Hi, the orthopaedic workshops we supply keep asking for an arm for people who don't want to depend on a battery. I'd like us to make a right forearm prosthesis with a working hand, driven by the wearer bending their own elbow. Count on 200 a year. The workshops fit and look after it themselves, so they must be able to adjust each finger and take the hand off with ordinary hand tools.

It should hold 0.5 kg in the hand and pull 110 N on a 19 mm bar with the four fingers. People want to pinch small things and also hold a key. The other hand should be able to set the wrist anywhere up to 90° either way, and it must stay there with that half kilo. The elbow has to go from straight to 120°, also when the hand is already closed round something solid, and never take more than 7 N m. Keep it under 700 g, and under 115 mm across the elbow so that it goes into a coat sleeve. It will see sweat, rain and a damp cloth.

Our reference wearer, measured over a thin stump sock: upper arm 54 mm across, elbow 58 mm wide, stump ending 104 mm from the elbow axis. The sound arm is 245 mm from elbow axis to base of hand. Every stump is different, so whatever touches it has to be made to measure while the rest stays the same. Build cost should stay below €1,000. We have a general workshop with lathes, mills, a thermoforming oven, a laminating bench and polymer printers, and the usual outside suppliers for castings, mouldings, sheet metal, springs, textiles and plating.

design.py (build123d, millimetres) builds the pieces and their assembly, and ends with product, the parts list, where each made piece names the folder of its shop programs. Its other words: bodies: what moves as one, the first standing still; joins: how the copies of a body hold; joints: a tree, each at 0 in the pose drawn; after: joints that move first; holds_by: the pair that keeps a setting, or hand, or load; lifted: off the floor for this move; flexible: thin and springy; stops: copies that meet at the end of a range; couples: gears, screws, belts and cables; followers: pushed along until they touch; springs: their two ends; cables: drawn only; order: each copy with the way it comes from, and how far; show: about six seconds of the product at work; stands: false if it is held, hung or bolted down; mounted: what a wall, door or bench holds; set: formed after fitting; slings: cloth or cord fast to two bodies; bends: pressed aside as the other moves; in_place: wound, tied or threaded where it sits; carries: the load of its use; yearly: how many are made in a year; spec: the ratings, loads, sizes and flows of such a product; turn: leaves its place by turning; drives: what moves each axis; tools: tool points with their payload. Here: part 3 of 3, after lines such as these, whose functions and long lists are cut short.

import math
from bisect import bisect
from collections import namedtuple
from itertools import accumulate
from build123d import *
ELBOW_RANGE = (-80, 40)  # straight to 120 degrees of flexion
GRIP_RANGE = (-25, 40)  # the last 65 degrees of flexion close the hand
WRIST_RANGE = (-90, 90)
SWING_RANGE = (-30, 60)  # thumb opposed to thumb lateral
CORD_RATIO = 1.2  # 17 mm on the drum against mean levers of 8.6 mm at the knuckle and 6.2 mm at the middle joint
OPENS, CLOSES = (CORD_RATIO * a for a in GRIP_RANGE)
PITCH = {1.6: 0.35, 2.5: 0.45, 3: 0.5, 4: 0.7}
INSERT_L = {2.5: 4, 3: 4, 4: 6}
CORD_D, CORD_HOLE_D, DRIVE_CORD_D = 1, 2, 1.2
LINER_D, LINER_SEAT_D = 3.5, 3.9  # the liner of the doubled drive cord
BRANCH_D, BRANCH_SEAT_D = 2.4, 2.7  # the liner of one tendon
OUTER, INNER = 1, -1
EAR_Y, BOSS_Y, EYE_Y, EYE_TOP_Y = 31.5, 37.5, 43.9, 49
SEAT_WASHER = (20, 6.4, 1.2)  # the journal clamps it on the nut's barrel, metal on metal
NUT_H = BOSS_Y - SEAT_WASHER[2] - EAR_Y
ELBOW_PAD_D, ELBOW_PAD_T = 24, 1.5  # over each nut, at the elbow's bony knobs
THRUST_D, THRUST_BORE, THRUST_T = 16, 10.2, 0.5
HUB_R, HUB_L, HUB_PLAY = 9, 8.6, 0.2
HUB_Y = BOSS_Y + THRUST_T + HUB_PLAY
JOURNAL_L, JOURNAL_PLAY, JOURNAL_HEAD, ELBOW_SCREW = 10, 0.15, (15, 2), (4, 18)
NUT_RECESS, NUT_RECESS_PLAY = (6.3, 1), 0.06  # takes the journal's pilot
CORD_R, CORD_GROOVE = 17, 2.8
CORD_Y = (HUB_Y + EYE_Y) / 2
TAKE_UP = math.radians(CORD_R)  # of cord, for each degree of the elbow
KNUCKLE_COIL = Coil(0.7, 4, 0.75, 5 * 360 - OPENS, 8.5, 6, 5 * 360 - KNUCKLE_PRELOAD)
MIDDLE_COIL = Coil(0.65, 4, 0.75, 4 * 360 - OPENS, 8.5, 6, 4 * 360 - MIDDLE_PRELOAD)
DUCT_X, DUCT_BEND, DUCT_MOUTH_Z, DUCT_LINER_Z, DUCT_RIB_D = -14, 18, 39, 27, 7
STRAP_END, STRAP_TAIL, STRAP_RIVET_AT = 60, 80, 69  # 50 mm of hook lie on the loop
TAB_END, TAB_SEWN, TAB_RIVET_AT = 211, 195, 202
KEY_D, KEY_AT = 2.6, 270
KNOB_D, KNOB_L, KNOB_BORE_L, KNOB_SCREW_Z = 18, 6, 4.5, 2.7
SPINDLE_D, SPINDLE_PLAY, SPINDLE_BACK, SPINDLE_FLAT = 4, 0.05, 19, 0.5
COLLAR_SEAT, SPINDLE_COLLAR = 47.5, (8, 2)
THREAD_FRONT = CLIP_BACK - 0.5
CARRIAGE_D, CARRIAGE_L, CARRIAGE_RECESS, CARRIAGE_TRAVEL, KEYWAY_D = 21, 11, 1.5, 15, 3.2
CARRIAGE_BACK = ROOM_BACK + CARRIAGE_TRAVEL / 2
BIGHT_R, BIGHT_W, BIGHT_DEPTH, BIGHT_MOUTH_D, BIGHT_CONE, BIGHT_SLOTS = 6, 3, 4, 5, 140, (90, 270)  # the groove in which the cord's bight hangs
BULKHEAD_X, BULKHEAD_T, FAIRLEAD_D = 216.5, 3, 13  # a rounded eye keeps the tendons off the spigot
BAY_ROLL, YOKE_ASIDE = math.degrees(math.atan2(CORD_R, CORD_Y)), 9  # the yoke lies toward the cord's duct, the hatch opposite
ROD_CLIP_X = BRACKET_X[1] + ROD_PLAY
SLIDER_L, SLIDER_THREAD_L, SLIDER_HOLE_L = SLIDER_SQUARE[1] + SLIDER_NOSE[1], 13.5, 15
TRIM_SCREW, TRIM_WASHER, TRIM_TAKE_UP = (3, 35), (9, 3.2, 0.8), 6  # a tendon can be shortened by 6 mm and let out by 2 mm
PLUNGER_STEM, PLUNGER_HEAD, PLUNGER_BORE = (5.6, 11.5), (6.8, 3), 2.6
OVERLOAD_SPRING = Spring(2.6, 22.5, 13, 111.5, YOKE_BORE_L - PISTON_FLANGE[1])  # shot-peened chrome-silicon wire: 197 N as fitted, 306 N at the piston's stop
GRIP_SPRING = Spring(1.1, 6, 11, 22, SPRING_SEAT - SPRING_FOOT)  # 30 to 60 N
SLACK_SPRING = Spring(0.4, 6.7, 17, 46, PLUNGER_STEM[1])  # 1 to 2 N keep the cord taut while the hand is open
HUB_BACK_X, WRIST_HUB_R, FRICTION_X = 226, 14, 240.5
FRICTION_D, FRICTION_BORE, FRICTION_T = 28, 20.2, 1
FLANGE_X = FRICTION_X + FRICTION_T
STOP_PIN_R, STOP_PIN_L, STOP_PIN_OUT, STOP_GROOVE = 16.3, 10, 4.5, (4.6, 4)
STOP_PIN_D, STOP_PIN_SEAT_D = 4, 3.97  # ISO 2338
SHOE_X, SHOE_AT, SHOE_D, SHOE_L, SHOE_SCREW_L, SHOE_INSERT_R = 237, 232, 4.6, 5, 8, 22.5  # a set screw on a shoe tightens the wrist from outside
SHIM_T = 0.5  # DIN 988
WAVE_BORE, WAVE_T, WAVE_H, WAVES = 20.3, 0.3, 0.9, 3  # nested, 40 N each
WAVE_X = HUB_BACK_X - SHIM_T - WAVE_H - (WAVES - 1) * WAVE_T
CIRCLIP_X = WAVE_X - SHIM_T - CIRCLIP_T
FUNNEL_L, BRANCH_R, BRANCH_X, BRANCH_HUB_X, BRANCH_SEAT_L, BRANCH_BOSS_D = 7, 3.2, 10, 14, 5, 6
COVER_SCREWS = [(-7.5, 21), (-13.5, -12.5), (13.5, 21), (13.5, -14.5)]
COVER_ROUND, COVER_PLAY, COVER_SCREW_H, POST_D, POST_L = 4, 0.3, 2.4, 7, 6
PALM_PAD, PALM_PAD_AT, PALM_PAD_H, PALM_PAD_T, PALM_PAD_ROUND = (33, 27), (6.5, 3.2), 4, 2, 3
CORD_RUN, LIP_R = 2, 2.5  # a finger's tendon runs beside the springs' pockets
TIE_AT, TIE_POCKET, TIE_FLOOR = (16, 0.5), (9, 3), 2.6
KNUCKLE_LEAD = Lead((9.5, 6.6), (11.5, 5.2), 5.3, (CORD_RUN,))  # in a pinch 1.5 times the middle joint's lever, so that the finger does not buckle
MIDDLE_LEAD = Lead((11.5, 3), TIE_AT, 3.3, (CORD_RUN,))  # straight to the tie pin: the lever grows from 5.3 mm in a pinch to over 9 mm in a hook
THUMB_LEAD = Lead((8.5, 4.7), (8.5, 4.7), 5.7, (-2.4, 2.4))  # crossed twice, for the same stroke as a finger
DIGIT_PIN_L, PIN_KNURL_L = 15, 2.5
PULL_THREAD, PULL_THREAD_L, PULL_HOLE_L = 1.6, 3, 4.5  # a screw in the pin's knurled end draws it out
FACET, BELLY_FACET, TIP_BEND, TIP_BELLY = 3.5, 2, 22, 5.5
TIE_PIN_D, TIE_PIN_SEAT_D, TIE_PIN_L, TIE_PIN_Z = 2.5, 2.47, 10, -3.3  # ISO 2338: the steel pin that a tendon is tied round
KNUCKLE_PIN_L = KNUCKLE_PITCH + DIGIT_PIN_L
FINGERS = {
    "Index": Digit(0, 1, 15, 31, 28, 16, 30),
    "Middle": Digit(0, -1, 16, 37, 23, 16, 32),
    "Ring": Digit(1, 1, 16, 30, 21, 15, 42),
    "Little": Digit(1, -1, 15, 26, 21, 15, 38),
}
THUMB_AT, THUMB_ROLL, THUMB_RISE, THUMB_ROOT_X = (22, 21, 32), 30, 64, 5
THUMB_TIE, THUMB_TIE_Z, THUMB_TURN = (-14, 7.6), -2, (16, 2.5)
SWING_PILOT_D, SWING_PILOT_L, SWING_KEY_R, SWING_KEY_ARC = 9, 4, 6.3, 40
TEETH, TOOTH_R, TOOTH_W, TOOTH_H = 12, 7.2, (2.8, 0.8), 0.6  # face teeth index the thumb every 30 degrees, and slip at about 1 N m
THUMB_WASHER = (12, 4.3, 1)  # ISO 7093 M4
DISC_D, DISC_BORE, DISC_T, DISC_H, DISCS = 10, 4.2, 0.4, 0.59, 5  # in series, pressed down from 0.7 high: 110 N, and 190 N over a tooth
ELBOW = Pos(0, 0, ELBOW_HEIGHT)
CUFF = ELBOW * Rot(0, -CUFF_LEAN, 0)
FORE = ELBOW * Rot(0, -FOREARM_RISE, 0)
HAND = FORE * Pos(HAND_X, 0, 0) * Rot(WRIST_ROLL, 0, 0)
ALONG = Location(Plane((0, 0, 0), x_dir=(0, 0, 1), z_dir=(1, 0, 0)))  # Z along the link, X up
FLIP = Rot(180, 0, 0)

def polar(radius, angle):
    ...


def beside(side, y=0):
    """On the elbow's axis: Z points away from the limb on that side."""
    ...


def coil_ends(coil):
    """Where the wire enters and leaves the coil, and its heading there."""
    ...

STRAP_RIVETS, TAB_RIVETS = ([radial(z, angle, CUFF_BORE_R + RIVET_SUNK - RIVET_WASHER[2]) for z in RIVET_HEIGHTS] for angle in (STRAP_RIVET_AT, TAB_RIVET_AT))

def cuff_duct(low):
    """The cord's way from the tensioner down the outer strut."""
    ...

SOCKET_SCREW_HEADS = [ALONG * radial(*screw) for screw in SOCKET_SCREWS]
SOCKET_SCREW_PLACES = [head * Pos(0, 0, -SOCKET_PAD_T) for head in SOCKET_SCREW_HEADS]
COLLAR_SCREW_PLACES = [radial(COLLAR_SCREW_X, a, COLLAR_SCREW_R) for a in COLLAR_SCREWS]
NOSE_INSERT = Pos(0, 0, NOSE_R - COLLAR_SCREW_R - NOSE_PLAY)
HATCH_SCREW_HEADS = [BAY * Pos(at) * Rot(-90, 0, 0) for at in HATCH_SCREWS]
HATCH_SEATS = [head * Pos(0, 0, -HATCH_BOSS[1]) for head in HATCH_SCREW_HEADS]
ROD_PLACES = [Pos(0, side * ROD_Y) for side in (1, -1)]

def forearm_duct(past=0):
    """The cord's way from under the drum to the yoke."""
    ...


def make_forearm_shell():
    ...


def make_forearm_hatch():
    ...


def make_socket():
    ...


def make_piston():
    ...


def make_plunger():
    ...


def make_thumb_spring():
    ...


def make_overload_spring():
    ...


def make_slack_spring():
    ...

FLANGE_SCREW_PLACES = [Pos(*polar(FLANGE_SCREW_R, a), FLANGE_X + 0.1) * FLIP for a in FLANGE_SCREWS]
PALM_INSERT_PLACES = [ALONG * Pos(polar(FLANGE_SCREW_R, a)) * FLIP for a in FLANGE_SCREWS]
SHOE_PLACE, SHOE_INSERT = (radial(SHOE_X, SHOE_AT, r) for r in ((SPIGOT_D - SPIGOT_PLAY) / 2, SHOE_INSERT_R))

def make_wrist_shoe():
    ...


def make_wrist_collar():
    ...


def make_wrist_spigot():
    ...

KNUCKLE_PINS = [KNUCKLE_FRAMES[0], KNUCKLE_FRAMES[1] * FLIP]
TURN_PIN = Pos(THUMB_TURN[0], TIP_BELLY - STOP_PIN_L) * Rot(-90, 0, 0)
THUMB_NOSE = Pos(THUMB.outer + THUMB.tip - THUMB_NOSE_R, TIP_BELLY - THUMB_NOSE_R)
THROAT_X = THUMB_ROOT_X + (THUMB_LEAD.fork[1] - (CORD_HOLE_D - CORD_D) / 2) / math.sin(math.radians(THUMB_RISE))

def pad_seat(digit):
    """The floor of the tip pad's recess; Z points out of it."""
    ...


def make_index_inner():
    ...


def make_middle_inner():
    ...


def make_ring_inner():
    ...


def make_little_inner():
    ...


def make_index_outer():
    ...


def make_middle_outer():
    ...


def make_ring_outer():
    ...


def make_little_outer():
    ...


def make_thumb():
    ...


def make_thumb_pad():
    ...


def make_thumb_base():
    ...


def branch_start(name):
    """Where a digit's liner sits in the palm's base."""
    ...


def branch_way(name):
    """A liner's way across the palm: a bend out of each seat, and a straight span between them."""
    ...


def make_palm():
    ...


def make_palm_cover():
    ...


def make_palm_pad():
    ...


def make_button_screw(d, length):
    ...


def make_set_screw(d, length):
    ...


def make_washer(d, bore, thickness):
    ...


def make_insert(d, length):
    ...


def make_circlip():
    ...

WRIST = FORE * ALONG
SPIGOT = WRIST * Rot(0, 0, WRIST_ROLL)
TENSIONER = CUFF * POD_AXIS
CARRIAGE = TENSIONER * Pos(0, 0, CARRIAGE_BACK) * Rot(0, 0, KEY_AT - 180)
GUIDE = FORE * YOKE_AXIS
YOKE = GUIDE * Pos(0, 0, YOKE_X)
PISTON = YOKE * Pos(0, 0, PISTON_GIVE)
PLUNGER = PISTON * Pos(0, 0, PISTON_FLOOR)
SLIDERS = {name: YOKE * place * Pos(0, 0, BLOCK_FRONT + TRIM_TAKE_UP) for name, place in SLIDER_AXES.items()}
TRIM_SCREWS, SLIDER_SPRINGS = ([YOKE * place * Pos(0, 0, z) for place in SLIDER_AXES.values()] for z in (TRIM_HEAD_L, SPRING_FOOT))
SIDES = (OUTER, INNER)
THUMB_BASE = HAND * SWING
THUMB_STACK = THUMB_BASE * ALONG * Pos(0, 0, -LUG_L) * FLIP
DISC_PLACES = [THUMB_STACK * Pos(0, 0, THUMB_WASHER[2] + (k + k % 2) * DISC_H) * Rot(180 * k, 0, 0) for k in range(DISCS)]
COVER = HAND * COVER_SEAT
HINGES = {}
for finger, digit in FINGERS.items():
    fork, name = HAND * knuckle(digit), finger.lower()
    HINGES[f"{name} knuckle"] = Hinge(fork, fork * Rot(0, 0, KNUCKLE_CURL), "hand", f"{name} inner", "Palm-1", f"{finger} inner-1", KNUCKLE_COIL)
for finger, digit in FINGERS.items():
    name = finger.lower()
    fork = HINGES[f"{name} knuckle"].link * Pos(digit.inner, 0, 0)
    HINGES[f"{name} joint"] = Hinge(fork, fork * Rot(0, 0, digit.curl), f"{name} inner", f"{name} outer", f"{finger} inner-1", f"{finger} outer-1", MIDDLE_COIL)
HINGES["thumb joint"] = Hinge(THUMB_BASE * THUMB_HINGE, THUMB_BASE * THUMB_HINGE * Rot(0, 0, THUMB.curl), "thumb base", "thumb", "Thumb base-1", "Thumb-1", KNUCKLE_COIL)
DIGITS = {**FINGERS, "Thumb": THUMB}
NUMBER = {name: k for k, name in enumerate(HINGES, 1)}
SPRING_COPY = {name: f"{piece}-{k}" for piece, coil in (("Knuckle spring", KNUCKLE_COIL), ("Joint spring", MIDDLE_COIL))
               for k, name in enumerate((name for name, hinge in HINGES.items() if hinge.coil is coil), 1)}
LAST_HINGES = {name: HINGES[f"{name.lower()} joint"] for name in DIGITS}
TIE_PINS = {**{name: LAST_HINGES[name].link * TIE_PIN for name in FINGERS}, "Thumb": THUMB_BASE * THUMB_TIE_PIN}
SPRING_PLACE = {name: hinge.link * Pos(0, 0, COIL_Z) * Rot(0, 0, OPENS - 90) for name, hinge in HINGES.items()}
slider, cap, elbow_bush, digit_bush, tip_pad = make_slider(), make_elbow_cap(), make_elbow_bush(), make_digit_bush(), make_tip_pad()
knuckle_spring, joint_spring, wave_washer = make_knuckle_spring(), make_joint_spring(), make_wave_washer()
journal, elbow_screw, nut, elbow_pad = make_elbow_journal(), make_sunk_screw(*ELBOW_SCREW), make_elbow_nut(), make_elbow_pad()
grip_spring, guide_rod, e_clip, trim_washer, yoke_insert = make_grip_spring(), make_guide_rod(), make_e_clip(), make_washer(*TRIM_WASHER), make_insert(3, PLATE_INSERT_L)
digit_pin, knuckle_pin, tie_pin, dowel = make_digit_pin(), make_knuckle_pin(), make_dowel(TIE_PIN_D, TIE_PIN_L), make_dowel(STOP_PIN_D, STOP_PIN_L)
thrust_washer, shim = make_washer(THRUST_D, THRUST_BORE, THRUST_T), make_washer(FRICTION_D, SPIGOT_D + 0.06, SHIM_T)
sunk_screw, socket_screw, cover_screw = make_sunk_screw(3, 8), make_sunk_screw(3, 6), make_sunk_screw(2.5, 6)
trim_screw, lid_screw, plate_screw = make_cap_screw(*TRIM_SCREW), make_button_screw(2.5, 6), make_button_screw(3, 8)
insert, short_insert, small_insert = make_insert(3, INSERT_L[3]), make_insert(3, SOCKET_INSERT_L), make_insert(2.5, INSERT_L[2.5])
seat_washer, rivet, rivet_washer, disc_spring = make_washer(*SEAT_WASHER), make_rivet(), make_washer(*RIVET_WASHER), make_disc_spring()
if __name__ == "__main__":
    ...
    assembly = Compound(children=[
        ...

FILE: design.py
        *[place * slider for place in SLIDERS.values()],  # Slider
        *[place * FLIP * trim_screw for place in TRIM_SCREWS],  # Trim screw
        *[place * trim_washer for place in TRIM_SCREWS],  # Trim washer
        *[place * grip_spring for place in SLIDER_SPRINGS[:-1]],  # Grip spring
        SLIDER_SPRINGS[-1] * make_thumb_spring(),  # Thumb spring-1
        YOKE * make_overload_spring(),  # Overload spring-1
        PISTON * make_piston(),  # Piston-1
        *[GUIDE * place * guide_rod for place in ROD_PLACES],  # Guide rod
        *[GUIDE * place * Pos(0, 0, ROD_CLIP_X) * Rot(0, 0, 180) * e_clip for place in ROD_PLACES],  # Rod clip
        PLUNGER * make_plunger(),  # Plunger-1
        PLUNGER * make_slack_spring(),  # Slack spring-1
        *[ELBOW * beside(side, HUB_Y + HUB_L) * FLIP * elbow_bush for side in SIDES],  # Elbow bush
        *[ELBOW * beside(side, y) * thrust_washer for y in (HUB_Y - THRUST_T, HUB_Y + HUB_L) for side in SIDES],  # Thrust washer
        *[FORE * beside(side, BOSS_Y) * journal for side in SIDES],  # Elbow journal
        *[FORE * beside(side, BOSS_Y + JOURNAL_L + JOURNAL_HEAD[1]) * elbow_screw for side in SIDES],  # Elbow screw
        *[FORE * beside(side, EAR_Y) * nut for side in SIDES],  # Elbow nut
        *[FORE * beside(side, EAR_Y - ELBOW_PAD_T) * elbow_pad for side in SIDES],  # Elbow pad
        *[CUFF * beside(side, EYE_TOP_Y) * cap for side in SIDES],  # Elbow cap
        FORE * make_forearm_shell(),  # Forearm shell-1
        FORE * make_forearm_hatch(),  # Forearm hatch-1
        *[FORE * place * insert for place in HATCH_SEATS],  # Hatch insert
        *[FORE * head * sunk_screw for head in HATCH_SCREW_HEADS],  # Hatch screw
        *[FORE * beside(side, BOSS_Y - SEAT_WASHER[2]) * seat_washer for side in SIDES],  # Seat washer
        FORE * make_socket(),  # Socket-1
        *[FORE * place * short_insert for place in SOCKET_SCREW_PLACES],  # Socket insert
        *[FORE * head * socket_screw for head in SOCKET_SCREW_HEADS[:2]],  # Lower socket screw
        FORE * SOCKET_SCREW_HEADS[2] * socket_screw,  # Upper socket screw-1
        WRIST * make_wrist_collar(),  # Wrist collar-1
        *[WRIST * place * NOSE_INSERT * insert for place in COLLAR_SCREW_PLACES],  # Collar insert
        *[WRIST * place * sunk_screw for place in COLLAR_SCREW_PLACES],  # Collar screw
        WRIST * SHOE_PLACE * make_wrist_shoe(),  # Wrist shoe-1
        WRIST * SHOE_INSERT * make_insert(4, INSERT_L[4]),  # Shoe insert-1
        WRIST * SHOE_PLACE * Pos(0, 0, SHOE_L + SHOE_SCREW_L) * make_set_screw(4, SHOE_SCREW_L),  # Shoe screw-1
        SPIGOT * make_wrist_spigot(),  # Wrist spigot-1
        SPIGOT * Pos(0, 0, FRICTION_X) * make_washer(FRICTION_D, FRICTION_BORE, FRICTION_T),  # Friction washer-1
        *[SPIGOT * Pos(0, 0, x - SHIM_T) * shim for x in (HUB_BACK_X, WAVE_X)],  # Shim
        *[SPIGOT * Pos(0, 0, WAVE_X + k * WAVE_T) * wave_washer for k in reversed(range(WAVES))],  # Wave washer
        SPIGOT * Pos(0, 0, CIRCLIP_X) * make_circlip(),  # Circlip-1
        SPIGOT * Pos(STOP_PIN_R, 0, FLANGE_X - STOP_PIN_OUT) * dowel,  # Wrist stop pin-1
        *[SPIGOT * place * sunk_screw for place in FLANGE_SCREW_PLACES],  # Flange screw
        HAND * make_palm(),  # Palm-1
        *[HAND * place * insert for place in PALM_INSERT_PLACES],  # Flange insert
        COVER * make_palm_cover(),  # Palm cover-1
        COVER * Pos(*PALM_PAD_AT, PALM_PAD_H) * make_palm_pad(),  # Palm pad-1
        *[COVER * Pos(at) * small_insert for at in COVER_SCREWS],  # Cover insert
        *[COVER * Pos(*at, COVER_SCREW_H) * cover_screw for at in COVER_SCREWS],  # Cover screw
        HINGES["index knuckle"].link * make_index_inner(),  # Index inner-1
        HINGES["middle knuckle"].link * make_middle_inner(),  # Middle inner-1
        HINGES["ring knuckle"].link * make_ring_inner(),  # Ring inner-1
        HINGES["little knuckle"].link * make_little_inner(),  # Little inner-1
        HINGES["index joint"].link * make_index_outer(),  # Index outer-1
        HINGES["middle joint"].link * make_middle_outer(),  # Middle outer-1
        HINGES["ring joint"].link * make_ring_outer(),  # Ring outer-1
        HINGES["little joint"].link * make_little_outer(),  # Little outer-1
        HINGES["thumb joint"].link * make_thumb(),  # Thumb-1
        THUMB_BASE * make_thumb_base(),  # Thumb base-1
        THUMB_BASE * ALONG * Pos(0, 0, -SWING_PILOT_L) * FLIP * make_insert(4, INSERT_L[4]),  # Thumb insert-1
        THUMB_STACK * make_washer(*THUMB_WASHER),  # Thumb washer-1
        *[place * disc_spring for place in DISC_PLACES],  # Thumb disc spring
        THUMB_STACK * Pos(0, 0, THUMB_WASHER[2] + DISCS * DISC_H) * make_button_screw(4, 16),  # Thumb screw-1
        HINGES["thumb joint"].link * THUMB_NOSE * make_thumb_pad(),  # Thumb pad-1
        HINGES["thumb joint"].link * TURN_PIN * dowel,  # Turn pin-1
        *[place * tie_pin for place in TIE_PINS.values()],  # Tie pin
        *[hinge.link * digit_bush for hinge in HINGES.values()],  # Digit bush
        *[HAND * place * knuckle_pin for place in KNUCKLE_PINS],  # Knuckle pin
        *[hinge.fork * digit_pin for hinge in LAST_HINGES.values()],  # Digit pin
        *[SPRING_PLACE[name] * knuckle_spring for name, hinge in HINGES.items() if hinge.coil is KNUCKLE_COIL],  # Knuckle spring
        *[SPRING_PLACE[name] * joint_spring for name, hinge in HINGES.items() if hinge.coil is MIDDLE_COIL],  # Joint spring
        *[LAST_HINGES[name].link * pad_seat(digit) * tip_pad for name, digit in FINGERS.items()],  # Tip pad
    ])


def spot(place, x=0, y=0, z=0):
    return [round(v, 3) for v in (place * Pos(x, y, z)).position]


def way(place, x=0, y=0, z=0):
    return [round(v, 5) for v in (place * Pos(x, y, z)).position - place.position]


def copies(piece, count):
    return [f"{piece}-{k + 1}" for k in range(count)]


def made(name, material, finish, **more):
    return {name: {"folder": name.lower().replace(" ", "_"), "material": material, "finish": finish, **more}}


def thread(male, d, start, end):
    return {"male": male, "d": d, "pitch": PITCH[d], "from": start, "to": end}


def put(names, place, travel, x=0, y=0, z=0):
    return {"put": [names] if isinstance(names, str) else names, "from": way(place, x, y, z), "travel": travel}


def put_each(piece, places, travel=20):
    """Screws, inserts and rivets, each along its own axis."""
    return [put(f"{piece}-{k}", place, travel, z=1) for k, place in enumerate(places, 1)]


def station(body_name, place, at, heading):
    return [body_name, spot(place, *at), way(place, *Vector(heading).normalized())]


def backward(run):
    return [[on, at, [-v for v in heading]] for on, at, heading in reversed(run)]


def cuff_liner(aside=0):
    duct = cuff_duct(DUCT_LINER_Z)
    return [station("cuff", CUFF * Pos(0, aside, 0), duct @ (k / 5), duct % (k / 5)) for k in range(6)]


def forearm_liner(aside=0):
    duct = forearm_duct()
    return [station("forearm", FORE * Pos(0, aside, 0), duct @ (k / 20), duct % (k / 20)) for k in range(21)]


def drive_cord():
    """Both ends are knotted together in front of the plunger, and the bight hangs on the carriage."""
    bight, legs = CARRIAGE_L - BIGHT_DEPTH + DRIVE_CORD_D / 2, []
    lands = math.degrees(math.atan2(DUCT_LINER_Z, DUCT_X) + math.acos(CORD_R / math.hypot(DUCT_X, DUCT_LINER_Z)))
    for slot, side in zip(BIGHT_SLOTS, (1, -1)):
        aside = side * DRIVE_CORD_D / 2
        legs.append([
            station("carriage", CARRIAGE * Rot(0, 0, side * 50), (BIGHT_R, 0, bight), (0, side, 0)),
            *(station("carriage", CARRIAGE, (*polar(BIGHT_R, slot), z), (0, 0, -1)) for z in (bight - BIGHT_W, 0)),
            *cuff_liner(aside),
            station("cuff", CUFF * beside(OUTER, CORD_Y - aside) * Rot(0, 0, lands), (CORD_R, 0, 0), (0, 1, 0)),
            station("forearm", FORE, (0, aside - CORD_Y, -CORD_R), (1, 0, 0)),
            *forearm_liner(aside),
            *(station("plunger", PLUNGER * Rot(0, 0, -BAY_ROLL), (aside, 0, z), (0, 0, 1)) for z in (0, PLUNGER_STEM[1] + PLUNGER_HEAD[1])),
        ])
    return backward(legs[0]) + legs[1]


def branch_liner(name):
    liner = branch_way(name)
    return [station("hand", HAND, liner @ (k / 12), liner % (k / 12)) for k in range(13)]


def crossing(hinge, lead, run):
    """A tendon's free span on the palm side of a hinge: straight, or over its bed in the tongue."""
    a, b = Vector(spot(hinge.fork, -lead.fork[0], lead.fork[1], run)), Vector(spot(hinge.link, *lead.link, run))
    return [station(on, Location(), at, b - a) for on, at in ((hinge.on, a), (hinge.moves, b))]


def slider_of(name):
    """The body that pulls a digit, or one of its hinges."""
    return name.split()[0].lower() + " slider"


def tendon(name):
    """From the eye of its slider, through wrist and palm, to the tie pin in its digit."""
    last = LAST_HINGES[name]
    eye, entry = (Vector(spot(FORE.inverse() * place)) for place in (SLIDERS[name] * Pos(0, 0, SLIDER_L), HAND * branch_start(name) * Pos(FUNNEL_L - BRANCH_X, 0)))
    centre = Vector(BULKHEAD_X + BULKHEAD_T / 2, 0, 0)
    off = eye + (entry - eye) * ((centre.X - eye.X) / (entry.X - eye.X)) - centre
    bend = centre + off.normalized() * min(off.length, (FAIRLEAD_D - CORD_D) / 2)
    run = [station(slider_of(name), FORE, eye, bend - eye), station("forearm", FORE, bend, entry - eye), station("hand", FORE, entry, entry - bend), *branch_liner(name)]
    if name in FINGERS:
        lip, (on, pin, heading) = crossing(last, MIDDLE_LEAD, CORD_RUN)
        tie = station(on, Location(), Vector(pin) - Vector(heading) * (TIE_PIN_D / 2), heading)
        return [*run, *crossing(HINGES[f"{name.lower()} knuckle"], KNUCKLE_LEAD, CORD_RUN), lip, tie]
    out, back = ([*crossing(last, THUMB_LEAD, z), station("thumb", last.link, (*THUMB_TURN, z), (1, 0, 0))] for z in THUMB_LEAD.runs)
    throat = station("thumb base", THUMB_BASE, (THROAT_X, 0, 0), polar(1, THUMB_RISE))
    turn = station("thumb", last.link * Pos(THUMB_TURN), ((STOP_PIN_D + CORD_D) / 2, 0, 0), (0, 0, 1))
    return [*run, throat, *out, turn, *backward(back), station("thumb base", last.fork * Pos(THUMB_TIE), (TIE_PIN_D / 2, 0, THUMB_LEAD.runs[1]), (-1, 0, 0))]


def hinge_steps(name):
    """The bush goes into the tongue from its closed side, the spring from its open one."""
    hinge = HINGES[name]
    return [{"put": [hinge.piece]}, put(f"Digit bush-{NUMBER[name]}", hinge.link, 20, z=1), put(SPRING_COPY[name], hinge.link, 20, z=-1)]


def fork_step(name, group):
    """The link slides into its fork along the spring's leg."""
    return put(f"@{group}", HINGES[name].link * Rot(0, 0, OPENS), 70, x=1)


def finger_steps(finger):
    name, last, k = finger.lower(), LAST_HINGES[finger], list(FINGERS).index(finger) + 1
    return [
        {"group": f"{name} tip", "steps": [*hinge_steps(f"{name} joint"), put(f"Tie pin-{k}", last.link, 20, z=1), put(f"Tip pad-{k}", last.link * pad_seat(FINGERS[finger]), 10, z=1)]},
        {"group": f"{name} finger", "steps": [*hinge_steps(f"{name} knuckle"), fork_step(f"{name} joint", f"{name} tip"), put(f"Digit pin-{k}", last.fork, 30, z=1)]},
    ]


def swing_thumb(angle):
    """The other hand clicks the thumb over its teeth."""
    return [{"move": {"thumb swing.slide": TOOTH_H}, "seconds": 0.1}, {"move": {"thumb swing.turn": angle}, "seconds": 0.4}, {"move": {"thumb swing.slide": 0}, "seconds": 0.1}]


BLACK, WEB = "#1b1c21 paint", "black fabric"
SINTERED = ["Cuff", "Tensioner lid", "Elbow cap", "Forearm shell", "Forearm hatch", "Wrist collar", "Palm", "Palm cover", "Thumb base", "Thumb", *(f"{f} {s}" for f in FINGERS for s in ("inner", "outer"))]
CINCH_STRAP = "orthotic cinch strap, 25 mm hook-and-loop, with wire buckle and tab"
KNOB_TURN = 360 * CARRIAGE_TRAVEL / 2 / PITCH[SPINDLE_D]
ELBOW_AXIS = {"at": spot(ELBOW), "axis": [0, -1, 0]}
HINGE_SIDES = [FORE * beside(side) for side in SIDES]
RIVET_PLACES = [CUFF * place for place in STRAP_RIVETS + TAB_RIVETS]
SLIDER_SPRING_COPIES = [*copies("Grip spring", len(FINGERS)), "Thumb spring-1"]

product = {
    "name": "Elbow-driven forearm prosthesis, right",
    "yearly": 200,
    "pieces": {
        **{name: piece for n in SINTERED for name, piece in made(n, "PA12", BLACK).items()},
        **made("Yoke", "PA12", "#1b1c21 plastic"),
        **made("Socket", "PA12", "#1b1c21 plastic"),
        **made("Elbow pad", "foam", "black foam"),
        **made("Cuff pad", "foam", "black foam"),
        **made("Palm pad", "rubber NBR", "dark grey rubber"),
        **made("Tip pad", "rubber NBR", "grey rubber"),
        **made("Thumb pad", "rubber NBR", "grey rubber"),
        **made("Knob", "aluminium 6061-T6", "aluminium", threads=[thread(False, 3, [KNOB_D / 2, 0, KNOB_SCREW_Z], [SPINDLE_D / 2, 0, KNOB_SCREW_Z])]),
        **made("Spindle", "stainless steel 303", "stainless steel", threads=[thread(True, SPINDLE_D, [0, 0, SPINDLE_BACK], [0, 0, THREAD_FRONT])]),
        **made("Carriage", "acetal (POM)", "white plastic", threads=[thread(False, SPINDLE_D, [0, 0, 0], [0, 0, CARRIAGE_L - CARRIAGE_RECESS])]),
        **made("Slider", "aluminium 6061-T6", "aluminium", threads=[thread(False, TRIM_SCREW[0], [0, 0, 0], [0, 0, SLIDER_THREAD_L])]),
        **made("Piston", "aluminium 6061-T6", "aluminium"),
        **made("Guide rod", "aluminium 7075-T6", "aluminium"),
        **made("Plunger", "brass C360", "brass"),
        **made("Yoke plate", "aluminium 6061-T6", "aluminium"),
        **made("Elbow nut", "stainless steel 303", "stainless steel", threads=[thread(False, ELBOW_SCREW[0], [0, 0, 0], [0, 0, NUT_H - NUT_RECESS[1]])]),
        **made("Elbow journal", "aluminium 6061-T6", "aluminium"),
        **made("Wrist shoe", "acetal (POM)", "white plastic"),
        **made("Elbow bush", "acetal (POM)", "white plastic"),
        **made("Wrist spigot", "aluminium 6061-T6", "aluminium"),
        **made("Digit bush", "brass C360", "brass"),
        **made("Digit pin", "stainless steel 303", "stainless steel", threads=[thread(False, PULL_THREAD, [0, 0, DIGIT_PIN_L / 2], [0, 0, DIGIT_PIN_L / 2 - PULL_THREAD_L])]),
        **made("Knuckle pin", "stainless steel 303", "stainless steel", threads=[thread(False, PULL_THREAD, [0, 0, KNUCKLE_PIN_L / 2], [0, 0, KNUCKLE_PIN_L / 2 - PULL_THREAD_L])]),
        **made("Knuckle spring", "stainless spring steel 301", "stainless steel"),
        **made("Joint spring", "stainless spring steel 301", "stainless steel"),
        **made("Grip spring", "stainless spring steel 301", "stainless steel"),
        **made("Thumb spring", "stainless spring steel 301", "stainless steel"),
        **made("Overload spring", "spring steel", "zinc steel"),
        **made("Slack spring", "stainless spring steel 301", "stainless steel"),
        "Limb sleeve": {"bought": "washable knitted stump sock, arm, 1 mm, with a 3 mm gel end", "material": "fabric", "finish": "#dccbb8 fabric", "grams": 33},
        "Strap": {"bought": CINCH_STRAP, "material": "fabric", "finish": WEB, "grams": 3},
        "Buckle tab": {"bought": CINCH_STRAP, "material": "fabric", "finish": WEB, "grams": 1},
        "Buckle": {"bought": CINCH_STRAP, "material": "stainless steel 304", "finish": "stainless steel", "grams": 2},
        **{name: {"bought": "tubular rivet 3 x 0.5 x 6, DIN 7340, brass, grips 4.2", "material": "brass C260", "finish": "brass", "grams": 0.25, "set": True} for name in ("Strap rivet", "Tab rivet")},
        "Seat washer": {"bought": "penny washer M6, 20 x 1.2, stainless", "material": "stainless steel 304", "finish": "stainless steel", "grams": 2.7},
        "Thumb washer": {"bought": "large washer ISO 7093 M4, 12 x 1, stainless", "material": "stainless steel 304", "finish": "stainless steel", "grams": 0.8},
        "Trim washer": {"bought": "large washer ISO 7093 M3, 9 x 0.8, stainless", "material": "stainless steel 304", "finish": "stainless steel", "grams": 0.35},
        "Thrust washer": {"bought": "PTFE thrust washer 10.2 x 16 x 0.5", "material": "PTFE", "finish": "white plastic", "grams": 0.13},
        "Friction washer": {"bought": "nylon washer 20.2 x 28 x 1", "material": "PA6", "finish": "white plastic", "grams": 0.35},
        "Shim": {"bought": "shim ring 20 x 28 x 0.5, stainless, DIN 988", "material": "stainless steel 304", "finish": "stainless steel", "grams": 1.2},
        "Wave washer": {"bought": "wave spring washer 20 x 28 x 0.3, for 20 mm shaft, 40 N, stainless", "material": "stainless spring steel 301", "finish": "stainless steel", "grams": 0.7, "flexible": True},
        "Circlip": {"bought": "shaft circlip DIN 471 20 x 1.2, groove 19 x 1.3, stainless", "material": "stainless spring steel 301", "finish": "stainless steel", "grams": 1.3, "flexible": True},
        **{name: {"bought": size, "material": "stainless steel 304", "finish": finish} for name, size, finish in (
            ("Lid screw", "ISO7380 M2.5x6", "stainless steel"), ("Trim screw", "ISO4762 M3x35", "stainless steel"), ("Thumb screw", "ISO7380 M4x16", "stainless steel"),
            ("Lower socket screw", "ISO10642 M3x6", "stainless steel"), ("Upper socket screw", "ISO10642 M3x6", "stainless steel"),
            ("Collar screw", "ISO10642 M3x8", "blackened steel"), ("Flange screw", "ISO10642 M3x8", "stainless steel"),
            ("Cover screw", "ISO10642 M2.5x6", "stainless steel"), ("Knob screw", "ISO4026 M3x6", "stainless steel"), ("Shoe screw", "ISO4026 M4x8", "stainless steel"),
            ("Yoke screw", "ISO7380 M3x8", "stainless steel"), ("Rivet washer", "ISO7089 M3", "stainless steel"), ("Wrist stop pin", "ISO2338 4x10", "stainless steel"),
            ("Elbow screw", "ISO10642 M4x18", "stainless steel"), ("Hatch screw", "ISO10642 M3x8", "blackened steel"),
            ("Tie pin", "ISO2338 2.5x10", "stainless steel"), ("Turn pin", "ISO2338 4x10", "stainless steel"))},
        "Spindle washer": {"bought": "NYLON M4"},
        "Spindle clip": {"bought": "DIN6799 3.2"},
        "Rod clip": {"bought": "DIN6799 3.2"},
        "Thumb disc spring": {"bought": "disc spring 10 x 4.2 x 0.4, 0.7 high, 190 N, stainless", "material": "stainless spring steel 301", "finish": "stainless steel", "grams": 0.2, "flexible": True},
        "Lid insert": {"bought": "INSERT M2.5x4"},
        "Cover insert": {"bought": "INSERT M2.5x4"},
        "Socket insert": {"bought": "INSERT M3x3"},
        "Collar insert": {"bought": "INSERT M3x4"},
        "Flange insert": {"bought": "INSERT M3x4"},
        "Thumb insert": {"bought": "INSERT M4x6"},
        "Shoe insert": {"bought": "INSERT M4x6"},
        "Yoke insert": {"bought": "INSERT M3x6"},
        "Hatch insert": {"bought": "INSERT M3x4"},
    },
    "bodies": {
        "cuff": ["Cuff-1"],
        "knob": ["Knob-1", "Knob screw-1", "Spindle-1", "Spindle clip-1"],
        "carriage": ["Carriage-1"],
        "forearm": ["Forearm shell-1", *copies("Seat washer", 2), "Socket-1", "Wrist collar-1", *copies("Elbow screw", 2), *copies("Elbow nut", 2), *copies("Elbow pad", 2),
                    *copies("Socket insert", 3), *copies("Lower socket screw", 2), "Upper socket screw-1", *copies("Collar insert", 3), *copies("Collar screw", 3),
                    "Wrist shoe-1", "Shoe insert-1", "Shoe screw-1", *copies("Elbow journal", 2), *copies("Guide rod", 2), *copies("Rod clip", 2),
                    "Forearm hatch-1", *copies("Hatch insert", 2), *copies("Hatch screw", 2)],
        "plunger": ["Plunger-1"],
        "piston": ["Piston-1", "Slack spring-1"],
        "yoke": ["Yoke-1", "Yoke plate-1", *copies("Yoke insert", 3), *copies("Yoke screw", 3), *SLIDER_SPRING_COPIES, "Overload spring-1"],
        **{slider_of(name): [f"Slider-{k}", f"Trim screw-{k}", f"Trim washer-{k}"] for k, name in enumerate(SLIDERS, 1)},
        "hand": ["Palm-1", "Palm cover-1", "Palm pad-1", "Wrist spigot-1", "Wrist stop pin-1", "Friction washer-1", "Circlip-1", *copies("Shim", 2), *copies("Wave washer", WAVES),
                 *copies("Flange screw", 3), *copies("Flange insert", 3), *copies("Cover insert", 4), *copies("Cover screw", 4), *copies("Knuckle pin", 2),
                 "Thumb washer-1", *copies("Thumb disc spring", DISCS)],
        **{f"{f.lower()} inner": [f"{f} inner-1", f"Digit bush-{k}", f"Knuckle spring-{k}", f"Digit pin-{k}"] for k, f in enumerate(FINGERS, 1)},
        **{f"{f.lower()} outer": [f"{f} outer-1", f"Digit bush-{k + 4}", f"Joint spring-{k}", f"Tip pad-{k}", f"Tie pin-{k}"] for k, f in enumerate(FINGERS, 1)},
        "thumb base": ["Thumb base-1", "Thumb insert-1", "Thumb screw-1", "Digit pin-5", "Tie pin-5"],
        "thumb": ["Thumb-1", "Digit bush-9", "Knuckle spring-5", "Thumb pad-1", "Turn pin-1"],
    },
    "joins": [
        # The inserts are melted in rather than pressed. They, the elbow nuts, the hinge pins and the digit bushes hold by knurls that are not drawn
        *([copy, host, "press"] for piece, count, host in (
            ("Lid insert", 2, "Cuff-1"), ("Elbow bush", 2, "Cuff-1"), ("Collar insert", 3, "Forearm shell-1"), ("Elbow nut", 2, "Forearm shell-1"), ("Socket insert", 3, "Socket-1"),
            ("Yoke insert", 3, "Yoke-1"), ("Shoe insert", 1, "Wrist collar-1"), ("Wrist stop pin", 1, "Wrist spigot-1"), ("Flange insert", 3, "Palm-1"), ("Cover insert", 4, "Palm-1"),
            ("Hatch insert", 2, "Forearm shell-1"), ("Knuckle pin", 2, "Palm-1"), ("Thumb insert", 1, "Thumb base-1"), ("Turn pin", 1, "Thumb-1")) for copy in copies(piece, count)),
        *([f"Digit bush-{NUMBER[name]}", hinge.piece, "press"] for name, hinge in HINGES.items()),
        *([f"Digit pin-{k}", hinge.fork_piece, "press"] for k, hinge in enumerate(LAST_HINGES.values(), 1)),
        *(join for k, finger in enumerate(FINGERS, 1) for join in ([f"Tie pin-{k}", f"{finger} outer-1", "press"], [f"Tip pad-{k}", f"{finger} outer-1", "glue"])),
        ["Tie pin-5", "Thumb base-1", "press"],
        *([cap, "Cuff-1", "snap"] for cap in copies("Elbow cap", 2)),
        *([pad, "Forearm shell-1", "glue"] for pad in copies("Elbow pad", 2)),
        ["Thumb pad-1", "Thumb-1", "glue"],
        ["Palm pad-1", "Palm cover-1", "glue"],
        ["Cuff pad-1", "Cuff-1", "glue"],
    ],
    "joints": [
        {"name": "elbow", "type": "hinge", "on": "cuff", "moves": "forearm", **ELBOW_AXIS, "range": ELBOW_RANGE, "holds_by": "hand", "lifted": True},
        *({"name": name, "type": "slide", "on": "forearm", "moves": name, "at": spot(place), "axis": way(FORE, x=-1), "range": [TAKE_UP * a for a in angles]}
          for name, place, angles in (("plunger", PLUNGER, ELBOW_RANGE), ("piston", PISTON, GRIP_RANGE), ("yoke", YOKE, GRIP_RANGE), *((slider_of(f), place, GRIP_RANGE) for f, place in SLIDERS.items()))),
        {"name": "wrist", "type": "hinge", "on": "forearm", "moves": "hand", "at": spot(WRIST, z=FRICTION_X), "axis": way(FORE, x=1), "range": WRIST_RANGE, "holds_by": ["Friction washer-1", "Wrist collar-1"]},
        {"name": "thumb swing", "type": "turn-slide", "on": "hand", "moves": "thumb base", "at": spot(THUMB_BASE), "axis": way(FORE, x=1),
         "range": {"turn": SWING_RANGE, "slide": [0, TOOTH_H]}, "after": {"thumb swing.slide": TOOTH_H}, "holds_by": ["Thumb base-1", "Palm-1"]},
        *({"name": name, "type": "hinge", "on": hinge.on, "moves": hinge.moves, "at": spot(hinge.fork), "axis": way(hinge.fork, z=1), "range": [OPENS, CLOSES]} for name, hinge in HINGES.items()),
        {"name": "knob", "type": "hinge", "on": "cuff", "moves": "knob", "at": spot(TENSIONER, z=COLLAR_SEAT), "axis": way(TENSIONER, z=1), "range": [-KNOB_TURN, KNOB_TURN]},
        {"name": "tension", "type": "slide", "on": "cuff", "moves": "carriage", "at": spot(TENSIONER, z=CARRIAGE_BACK), "axis": way(TENSIONER, z=1), "range": [-CARRIAGE_TRAVEL / 2, CARRIAGE_TRAVEL / 2]},
    ],

    "stops": [
        *({"joint": joint, "at": end, "between": pair} for joint, ends, pair in (
            ("elbow", ELBOW_RANGE, ["Forearm shell-1", "Cuff-1"]),
            ("wrist", WRIST_RANGE, ["Wrist stop pin-1", "Wrist collar-1"]), ("thumb swing.turn", SWING_RANGE, ["Thumb base-1", "Palm-1"])) for end in ends),
        *({"joint": name, "at": end, "between": [hinge.piece, hinge.fork_piece]} for name, hinge in HINGES.items() for end in (OPENS, CLOSES)),
        {"joint": "tension", "at": -CARRIAGE_TRAVEL / 2, "between": ["Carriage-1", "Cuff-1"]},
        {"joint": "tension", "at": CARRIAGE_TRAVEL / 2, "between": ["Carriage-1", "Tensioner lid-1"]},
    ],
    "followers": [
        # The digits' springs draw yoke and piston after the plunger until the hand is open; the plunger then goes on alone, and takes up the cord
        {"joint": "piston", "between": ["Piston-1", "Plunger-1"], "toward": -1},
        # The yoke goes with the piston until the tendons pull with the overload spring's preload. It then stands still, and that spring gives for the rest of the stroke
        {"joint": "yoke", "between": ["Yoke-1", "Piston-1"], "toward": 1},
        # A slider goes with the yoke until its digit presses on something. It then falls back a little, so that the other digits close on
        *({"joint": slider_of(name), "between": [f"Trim screw-{k}", "Yoke plate-1"], "toward": 1} for k, name in enumerate(SLIDERS, 1)),
    ],
    "couples": [
        # The cord hangs on the carriage, so the knob shifts the closing by 25 degrees of elbow either way
        {"follows": "plunger", "drive": "elbow", "ratio": TAKE_UP, "cable": True},
        # The mean ratio of a free digit
        *({"follows": name, "drive": slider_of(name), "ratio": CORD_RATIO / TAKE_UP, "cable": True} for name in HINGES),
        {"follows": "tension", "drive": "knob", "ratio": -PITCH[SPINDLE_D] / 360, "between": ["Carriage-1", "Spindle-1"]},
    ],
    "springs": [
        *({"copy": SPRING_COPY[name], "from": [hinge.on, spot(SPRING_PLACE[name], *(start - inward * hinge.coil.first))], "to": [hinge.moves, spot(SPRING_PLACE[name], *(end + outward * hinge.coil.last))]}
          for name, hinge in HINGES.items() for (start, inward), (end, outward) in [coil_ends(hinge.coil)]),
        *({"copy": copy, "from": [slider_of(name), spot(place)], "to": ["yoke", spot(place, z=GRIP_SPRING.fitted)]}
          for copy, name, place in zip(SLIDER_SPRING_COPIES, SLIDERS, SLIDER_SPRINGS)),
        {"copy": "Overload spring-1", "from": ["yoke", spot(YOKE)], "to": ["piston", spot(YOKE, z=OVERLOAD_SPRING.fitted)]},
        {"copy": "Slack spring-1", "from": ["piston", spot(PLUNGER)], "to": ["plunger", spot(PLUNGER, z=SLACK_SPRING.fitted)]},
    ],
    "bends": [[disc, "Thumb screw-1"] for disc in copies("Thumb disc spring", DISCS)[-2:]],
    "slings": [["Limb sleeve-1", "cuff", "forearm"]],  # it is worn on the limb, and only friction holds it in cuff and socket
    # There is no supply rail, motor or sensor: the wearer's elbow drives the hand, and straightening it lets go.
    # The cords are UHMWPE braid in PTFE liners. The overload spring limits the pull of all tendons together to 306 N; each bears 800 N, and 400 N at its knots.
    # Each leg of the drive cord bears 1200 N and gets half of that pull. The forearm's liner is flared at both ends
    "cables": [
        *({"d": CORD_D, "finish": "grey plastic", "through": tendon(name)} for name in DIGITS),
        {"d": DRIVE_CORD_D, "finish": "grey plastic", "through": drive_cord()},
        *({"d": LINER_D, "finish": "white plastic", "through": run} for run in (cuff_liner(), forearm_liner())),
        *({"d": BRANCH_D, "finish": "white plastic", "through": branch_liner(name)} for name in DIGITS),
    ],
    # The elbow and knob screws go in with threadlocker; the thumb, shoe and trim screws have a nylon patch, so that they can be reset
    "order": [
        *(group for finger in FINGERS for group in finger_steps(finger)),
        {"group": "thumb tip", "steps": [*hinge_steps("thumb joint"), put("Turn pin-1", HINGES["thumb joint"].link, 20, y=1), put("Thumb pad-1", HINGES["thumb joint"].link * Rot(0, 0, 40), 15, x=1)]},
        {"group": "thumb", "steps": [{"put": ["Thumb base-1"]}, put("Thumb insert-1", HAND, 15, x=-1), put("Tie pin-5", TIE_PINS["Thumb"], 20, z=1),
                                     fork_step("thumb joint", "thumb tip"), put("Digit pin-5", HINGES["thumb joint"].fork, 30, z=1)]},
        {"group": "spigot", "steps": [{"put": ["Wrist spigot-1"]}, put("Wrist stop pin-1", HAND, 15, x=1)]},
        {"group": "hand", "steps": [
            {"put": ["Palm-1"]},
            put(copies("Flange insert", 3), HAND, 10, x=-1),
            put(copies("Cover insert", 4), COVER, 20, z=1),
            put("@spigot", HAND, 15, x=-1),
            put(copies("Flange screw", 3), HAND, 40, x=-1),
            *(fork_step(f"{finger.lower()} knuckle", f"{finger.lower()} finger") for finger in FINGERS),
            *put_each("Knuckle pin", [HAND * pin for pin in KNUCKLE_PINS], 50),
            {"put": ["@thumb"], "path": [way(THUMB_BASE, x=SWING_PILOT_L + 0.2), way(THUMB_BASE, y=40)]},
            *(put(name, HAND, 45, x=-1) for name in ("Thumb washer-1", *copies("Thumb disc spring", DISCS), "Thumb screw-1", "Friction washer-1", "Wrist collar-1", "Shim-1", *copies("Wave washer", WAVES), "Shim-2", "Circlip-1")),
            *(put(name, WRIST * SHOE_PLACE, 20, z=1) for name in ("Wrist shoe-1", "Shoe insert-1", "Shoe screw-1")),
            # The tendons are tied and threaded through their liners before the cover goes on
            put("Palm cover-1", COVER, 20, z=1),
            put(copies("Cover screw", 4), COVER, 20, z=1),
            put("Palm pad-1", COVER, 20, z=1),
        ]},
        {"group": "yoke", "steps": [
            {"put": ["Yoke-1"]},
            *(put(names, YOKE, 80, z=-1) for names in (copies("Yoke insert", 3), SLIDER_SPRING_COPIES, copies("Trim washer", 5), copies("Trim screw", 5))),
            put(copies("Slider", 5), YOKE, 50, z=1),
            # A press holds the plate down while it is screwed on; a mandrel through plate and piston keeps the overload spring straight
            *(put(names, YOKE, 80, z=-1) for names in ("Piston-1", "Overload spring-1", "Yoke plate-1", copies("Yoke screw", 3))),
            *(put(name, YOKE, 50, z=1) for name in ("Slack spring-1", "Plunger-1")),
        ]},
        {"group": "socket", "steps": [{"put": ["Socket-1"]}, *put_each("Socket insert", [FORE * p for p in SOCKET_SCREW_PLACES])]},
        {"group": "forearm", "steps": [
            {"put": ["Forearm shell-1"]},
            *({"put": [f"Elbow nut-{k}"], "path": [way(place, z=-15), way(FORE, x=-40)]} for k, place in enumerate(HINGE_SIDES, 1)),
            *put_each("Collar insert", [WRIST * p for p in COLLAR_SCREW_PLACES]),
            put(copies("Hatch insert", 2), YOKE, 15, x=1),
            # A wire draws the drive cord and its liner through the duct, and the yoke follows through the hatch
            {"put": ["@yoke"], "path": [way(YOKE, z=-TAKE_UP * GRIP_RANGE[1] + 1), way(YOKE, x=60)]},
            put(copies("Guide rod", 2), FORE, 230, x=-1),
            put(copies("Rod clip", 2), YOKE, 45, x=1),
            put("@socket", FORE, 130, x=-1),
            *put_each("Lower socket screw", [FORE * p for p in SOCKET_SCREW_PLACES[:2]]),
            *put_each("Upper socket screw", [FORE * SOCKET_SCREW_PLACES[2]]),
            *({"put": [f"Elbow pad-{k}"], "path": [way(place, z=-15), way(FORE, x=-40)]} for k, place in enumerate(HINGE_SIDES, 1)),
            put("@hand", FORE, 30, x=1),
            *put_each("Collar screw", [WRIST * p for p in COLLAR_SCREW_PLACES]),
            # The tendons are tied to the sliders in the open hatch, and trimmed there with an L-key through the yoke's plate
            put("Forearm hatch-1", YOKE, 30, x=1),
            put(copies("Hatch screw", 2), YOKE, 20, x=1),
            *put_each("Seat washer", HINGE_SIDES),
            *put_each("Thrust washer", HINGE_SIDES),
        ]},
        {"group": "tensioner", "steps": [
            {"put": ["Tensioner lid-1"]},
            put("Spindle washer-1", TENSIONER, 10, z=1),
            put("Spindle-1", TENSIONER, 40, z=1),
            {"put": ["Spindle clip-1"], "path": [way(TENSIONER, x=-6), way(TENSIONER, z=-30)]},
            put("Knob-1", TENSIONER, 10, z=1),
            put("Knob screw-1", TENSIONER * Rot(0, 0, KEY_AT), 15, x=1),
            put("Carriage-1", TENSIONER, 25, z=-1),
        ]},
        {"put": ["Cuff-1"]},
        put(copies("Lid insert", 2), TENSIONER, 15, z=1),
        *put_each("Elbow bush", HINGE_SIDES),
        put(["Strap-1", "Buckle-1", "Buckle tab-1"], CUFF * Rot(0, 0, (STRAP_END + TAB_END) / 2), 30, x=1),
        *({"put": [f"Rivet washer-{k}"], "path": [way(place, z=-15), way(CUFF, z=50)]} for k, place in enumerate(RIVET_PLACES, 1)),
        *(put(f"Rivet washer-{k}", CUFF, 25, z=1) for k in range(5, 9)),
        # The rivets go in from inside, and are rolled over on the outer washers
        *({"put": [name], "path": [way(place, z=-15), way(CUFF, z=50)]} for name, place in zip(copies("Strap rivet", 2) + copies("Tab rivet", 2), RIVET_PLACES)),
        put("Cuff pad-1", CUFF, 70, z=1),
        put("@forearm", FORE * Rot(0, 10, 0), 90, x=1),
        *(put(f"Thrust washer-{k}", place, 15, z=1) for k, place in enumerate(HINGE_SIDES, 3)),
        *put_each("Elbow journal", HINGE_SIDES),
        *put_each("Elbow screw", HINGE_SIDES, 30),
        *put_each("Elbow cap", HINGE_SIDES),
        # With the arm straight, the cord's bight is drawn up the cuff's duct and hooked on the carriage
        put("@tensioner", TENSIONER, 30, z=1),
        put(copies("Lid screw", 2), TENSIONER, 30, z=1),
        {"put": ["Limb sleeve-1"], "in_place": "threaded"},  # the wearer pulls it on and then dons the arm
    ],
    "show": [
        {"move": {"elbow": -70}, "seconds": 0.8},
        *swing_thumb(SWING_RANGE[0]),
        {"move": {"elbow": 11, "wrist": 60}, "seconds": 1.3},
        {"move": {"elbow": -25}, "seconds": 0.6},
        *swing_thumb(SWING_RANGE[1]),
        {"move": {"elbow": 31, "wrist": 85}, "seconds": 1.2},
        {"move": {"elbow": 0, "wrist": -45}, "seconds": 0.9},
        {"move": {"wrist": 0, "knob": -360}, "seconds": 0.7},
        *swing_thumb(0),
    ],
    "drives": [],
    "tools": [{"on": "Palm-1", "at": spot(HAND, 65, 35, 5), "payload_kg": 0.5}],
    "carries": [{"on": [f"{finger} outer-1" for finger in FINGERS], "newtons": 30}],  # a bag on the curled fingers, with the elbow bent
    "stands": False,
    "mounted": ["Cuff-1"],  # strapped to the upper arm; the stump also carries the socket
    "spec": {
        "grams": 570,
        "work": [
            {"drive": "elbow", "by": "arm", "out": "middle knuckle", "travel": 75, "newtons": 140},
            {"drive": "knob", "by": "finger", "out": "tension", "travel": CARRIAGE_TRAVEL, "newtons": 30},
        ],
        # 110 N on a gripped 19 mm bar: the knuckles open to a hook, which sets 49 N in each tendon, and the overload spring's preload holds the middle joints shut
        "loads": [{"on": f"{finger} outer-1", "newtons": 110 / len(FINGERS), "way": way(FORE, x=1), "at": spot(LAST_HINGES[finger].link, TIE_AT[0], TIP_BELLY)} for finger in FINGERS],
    },
}
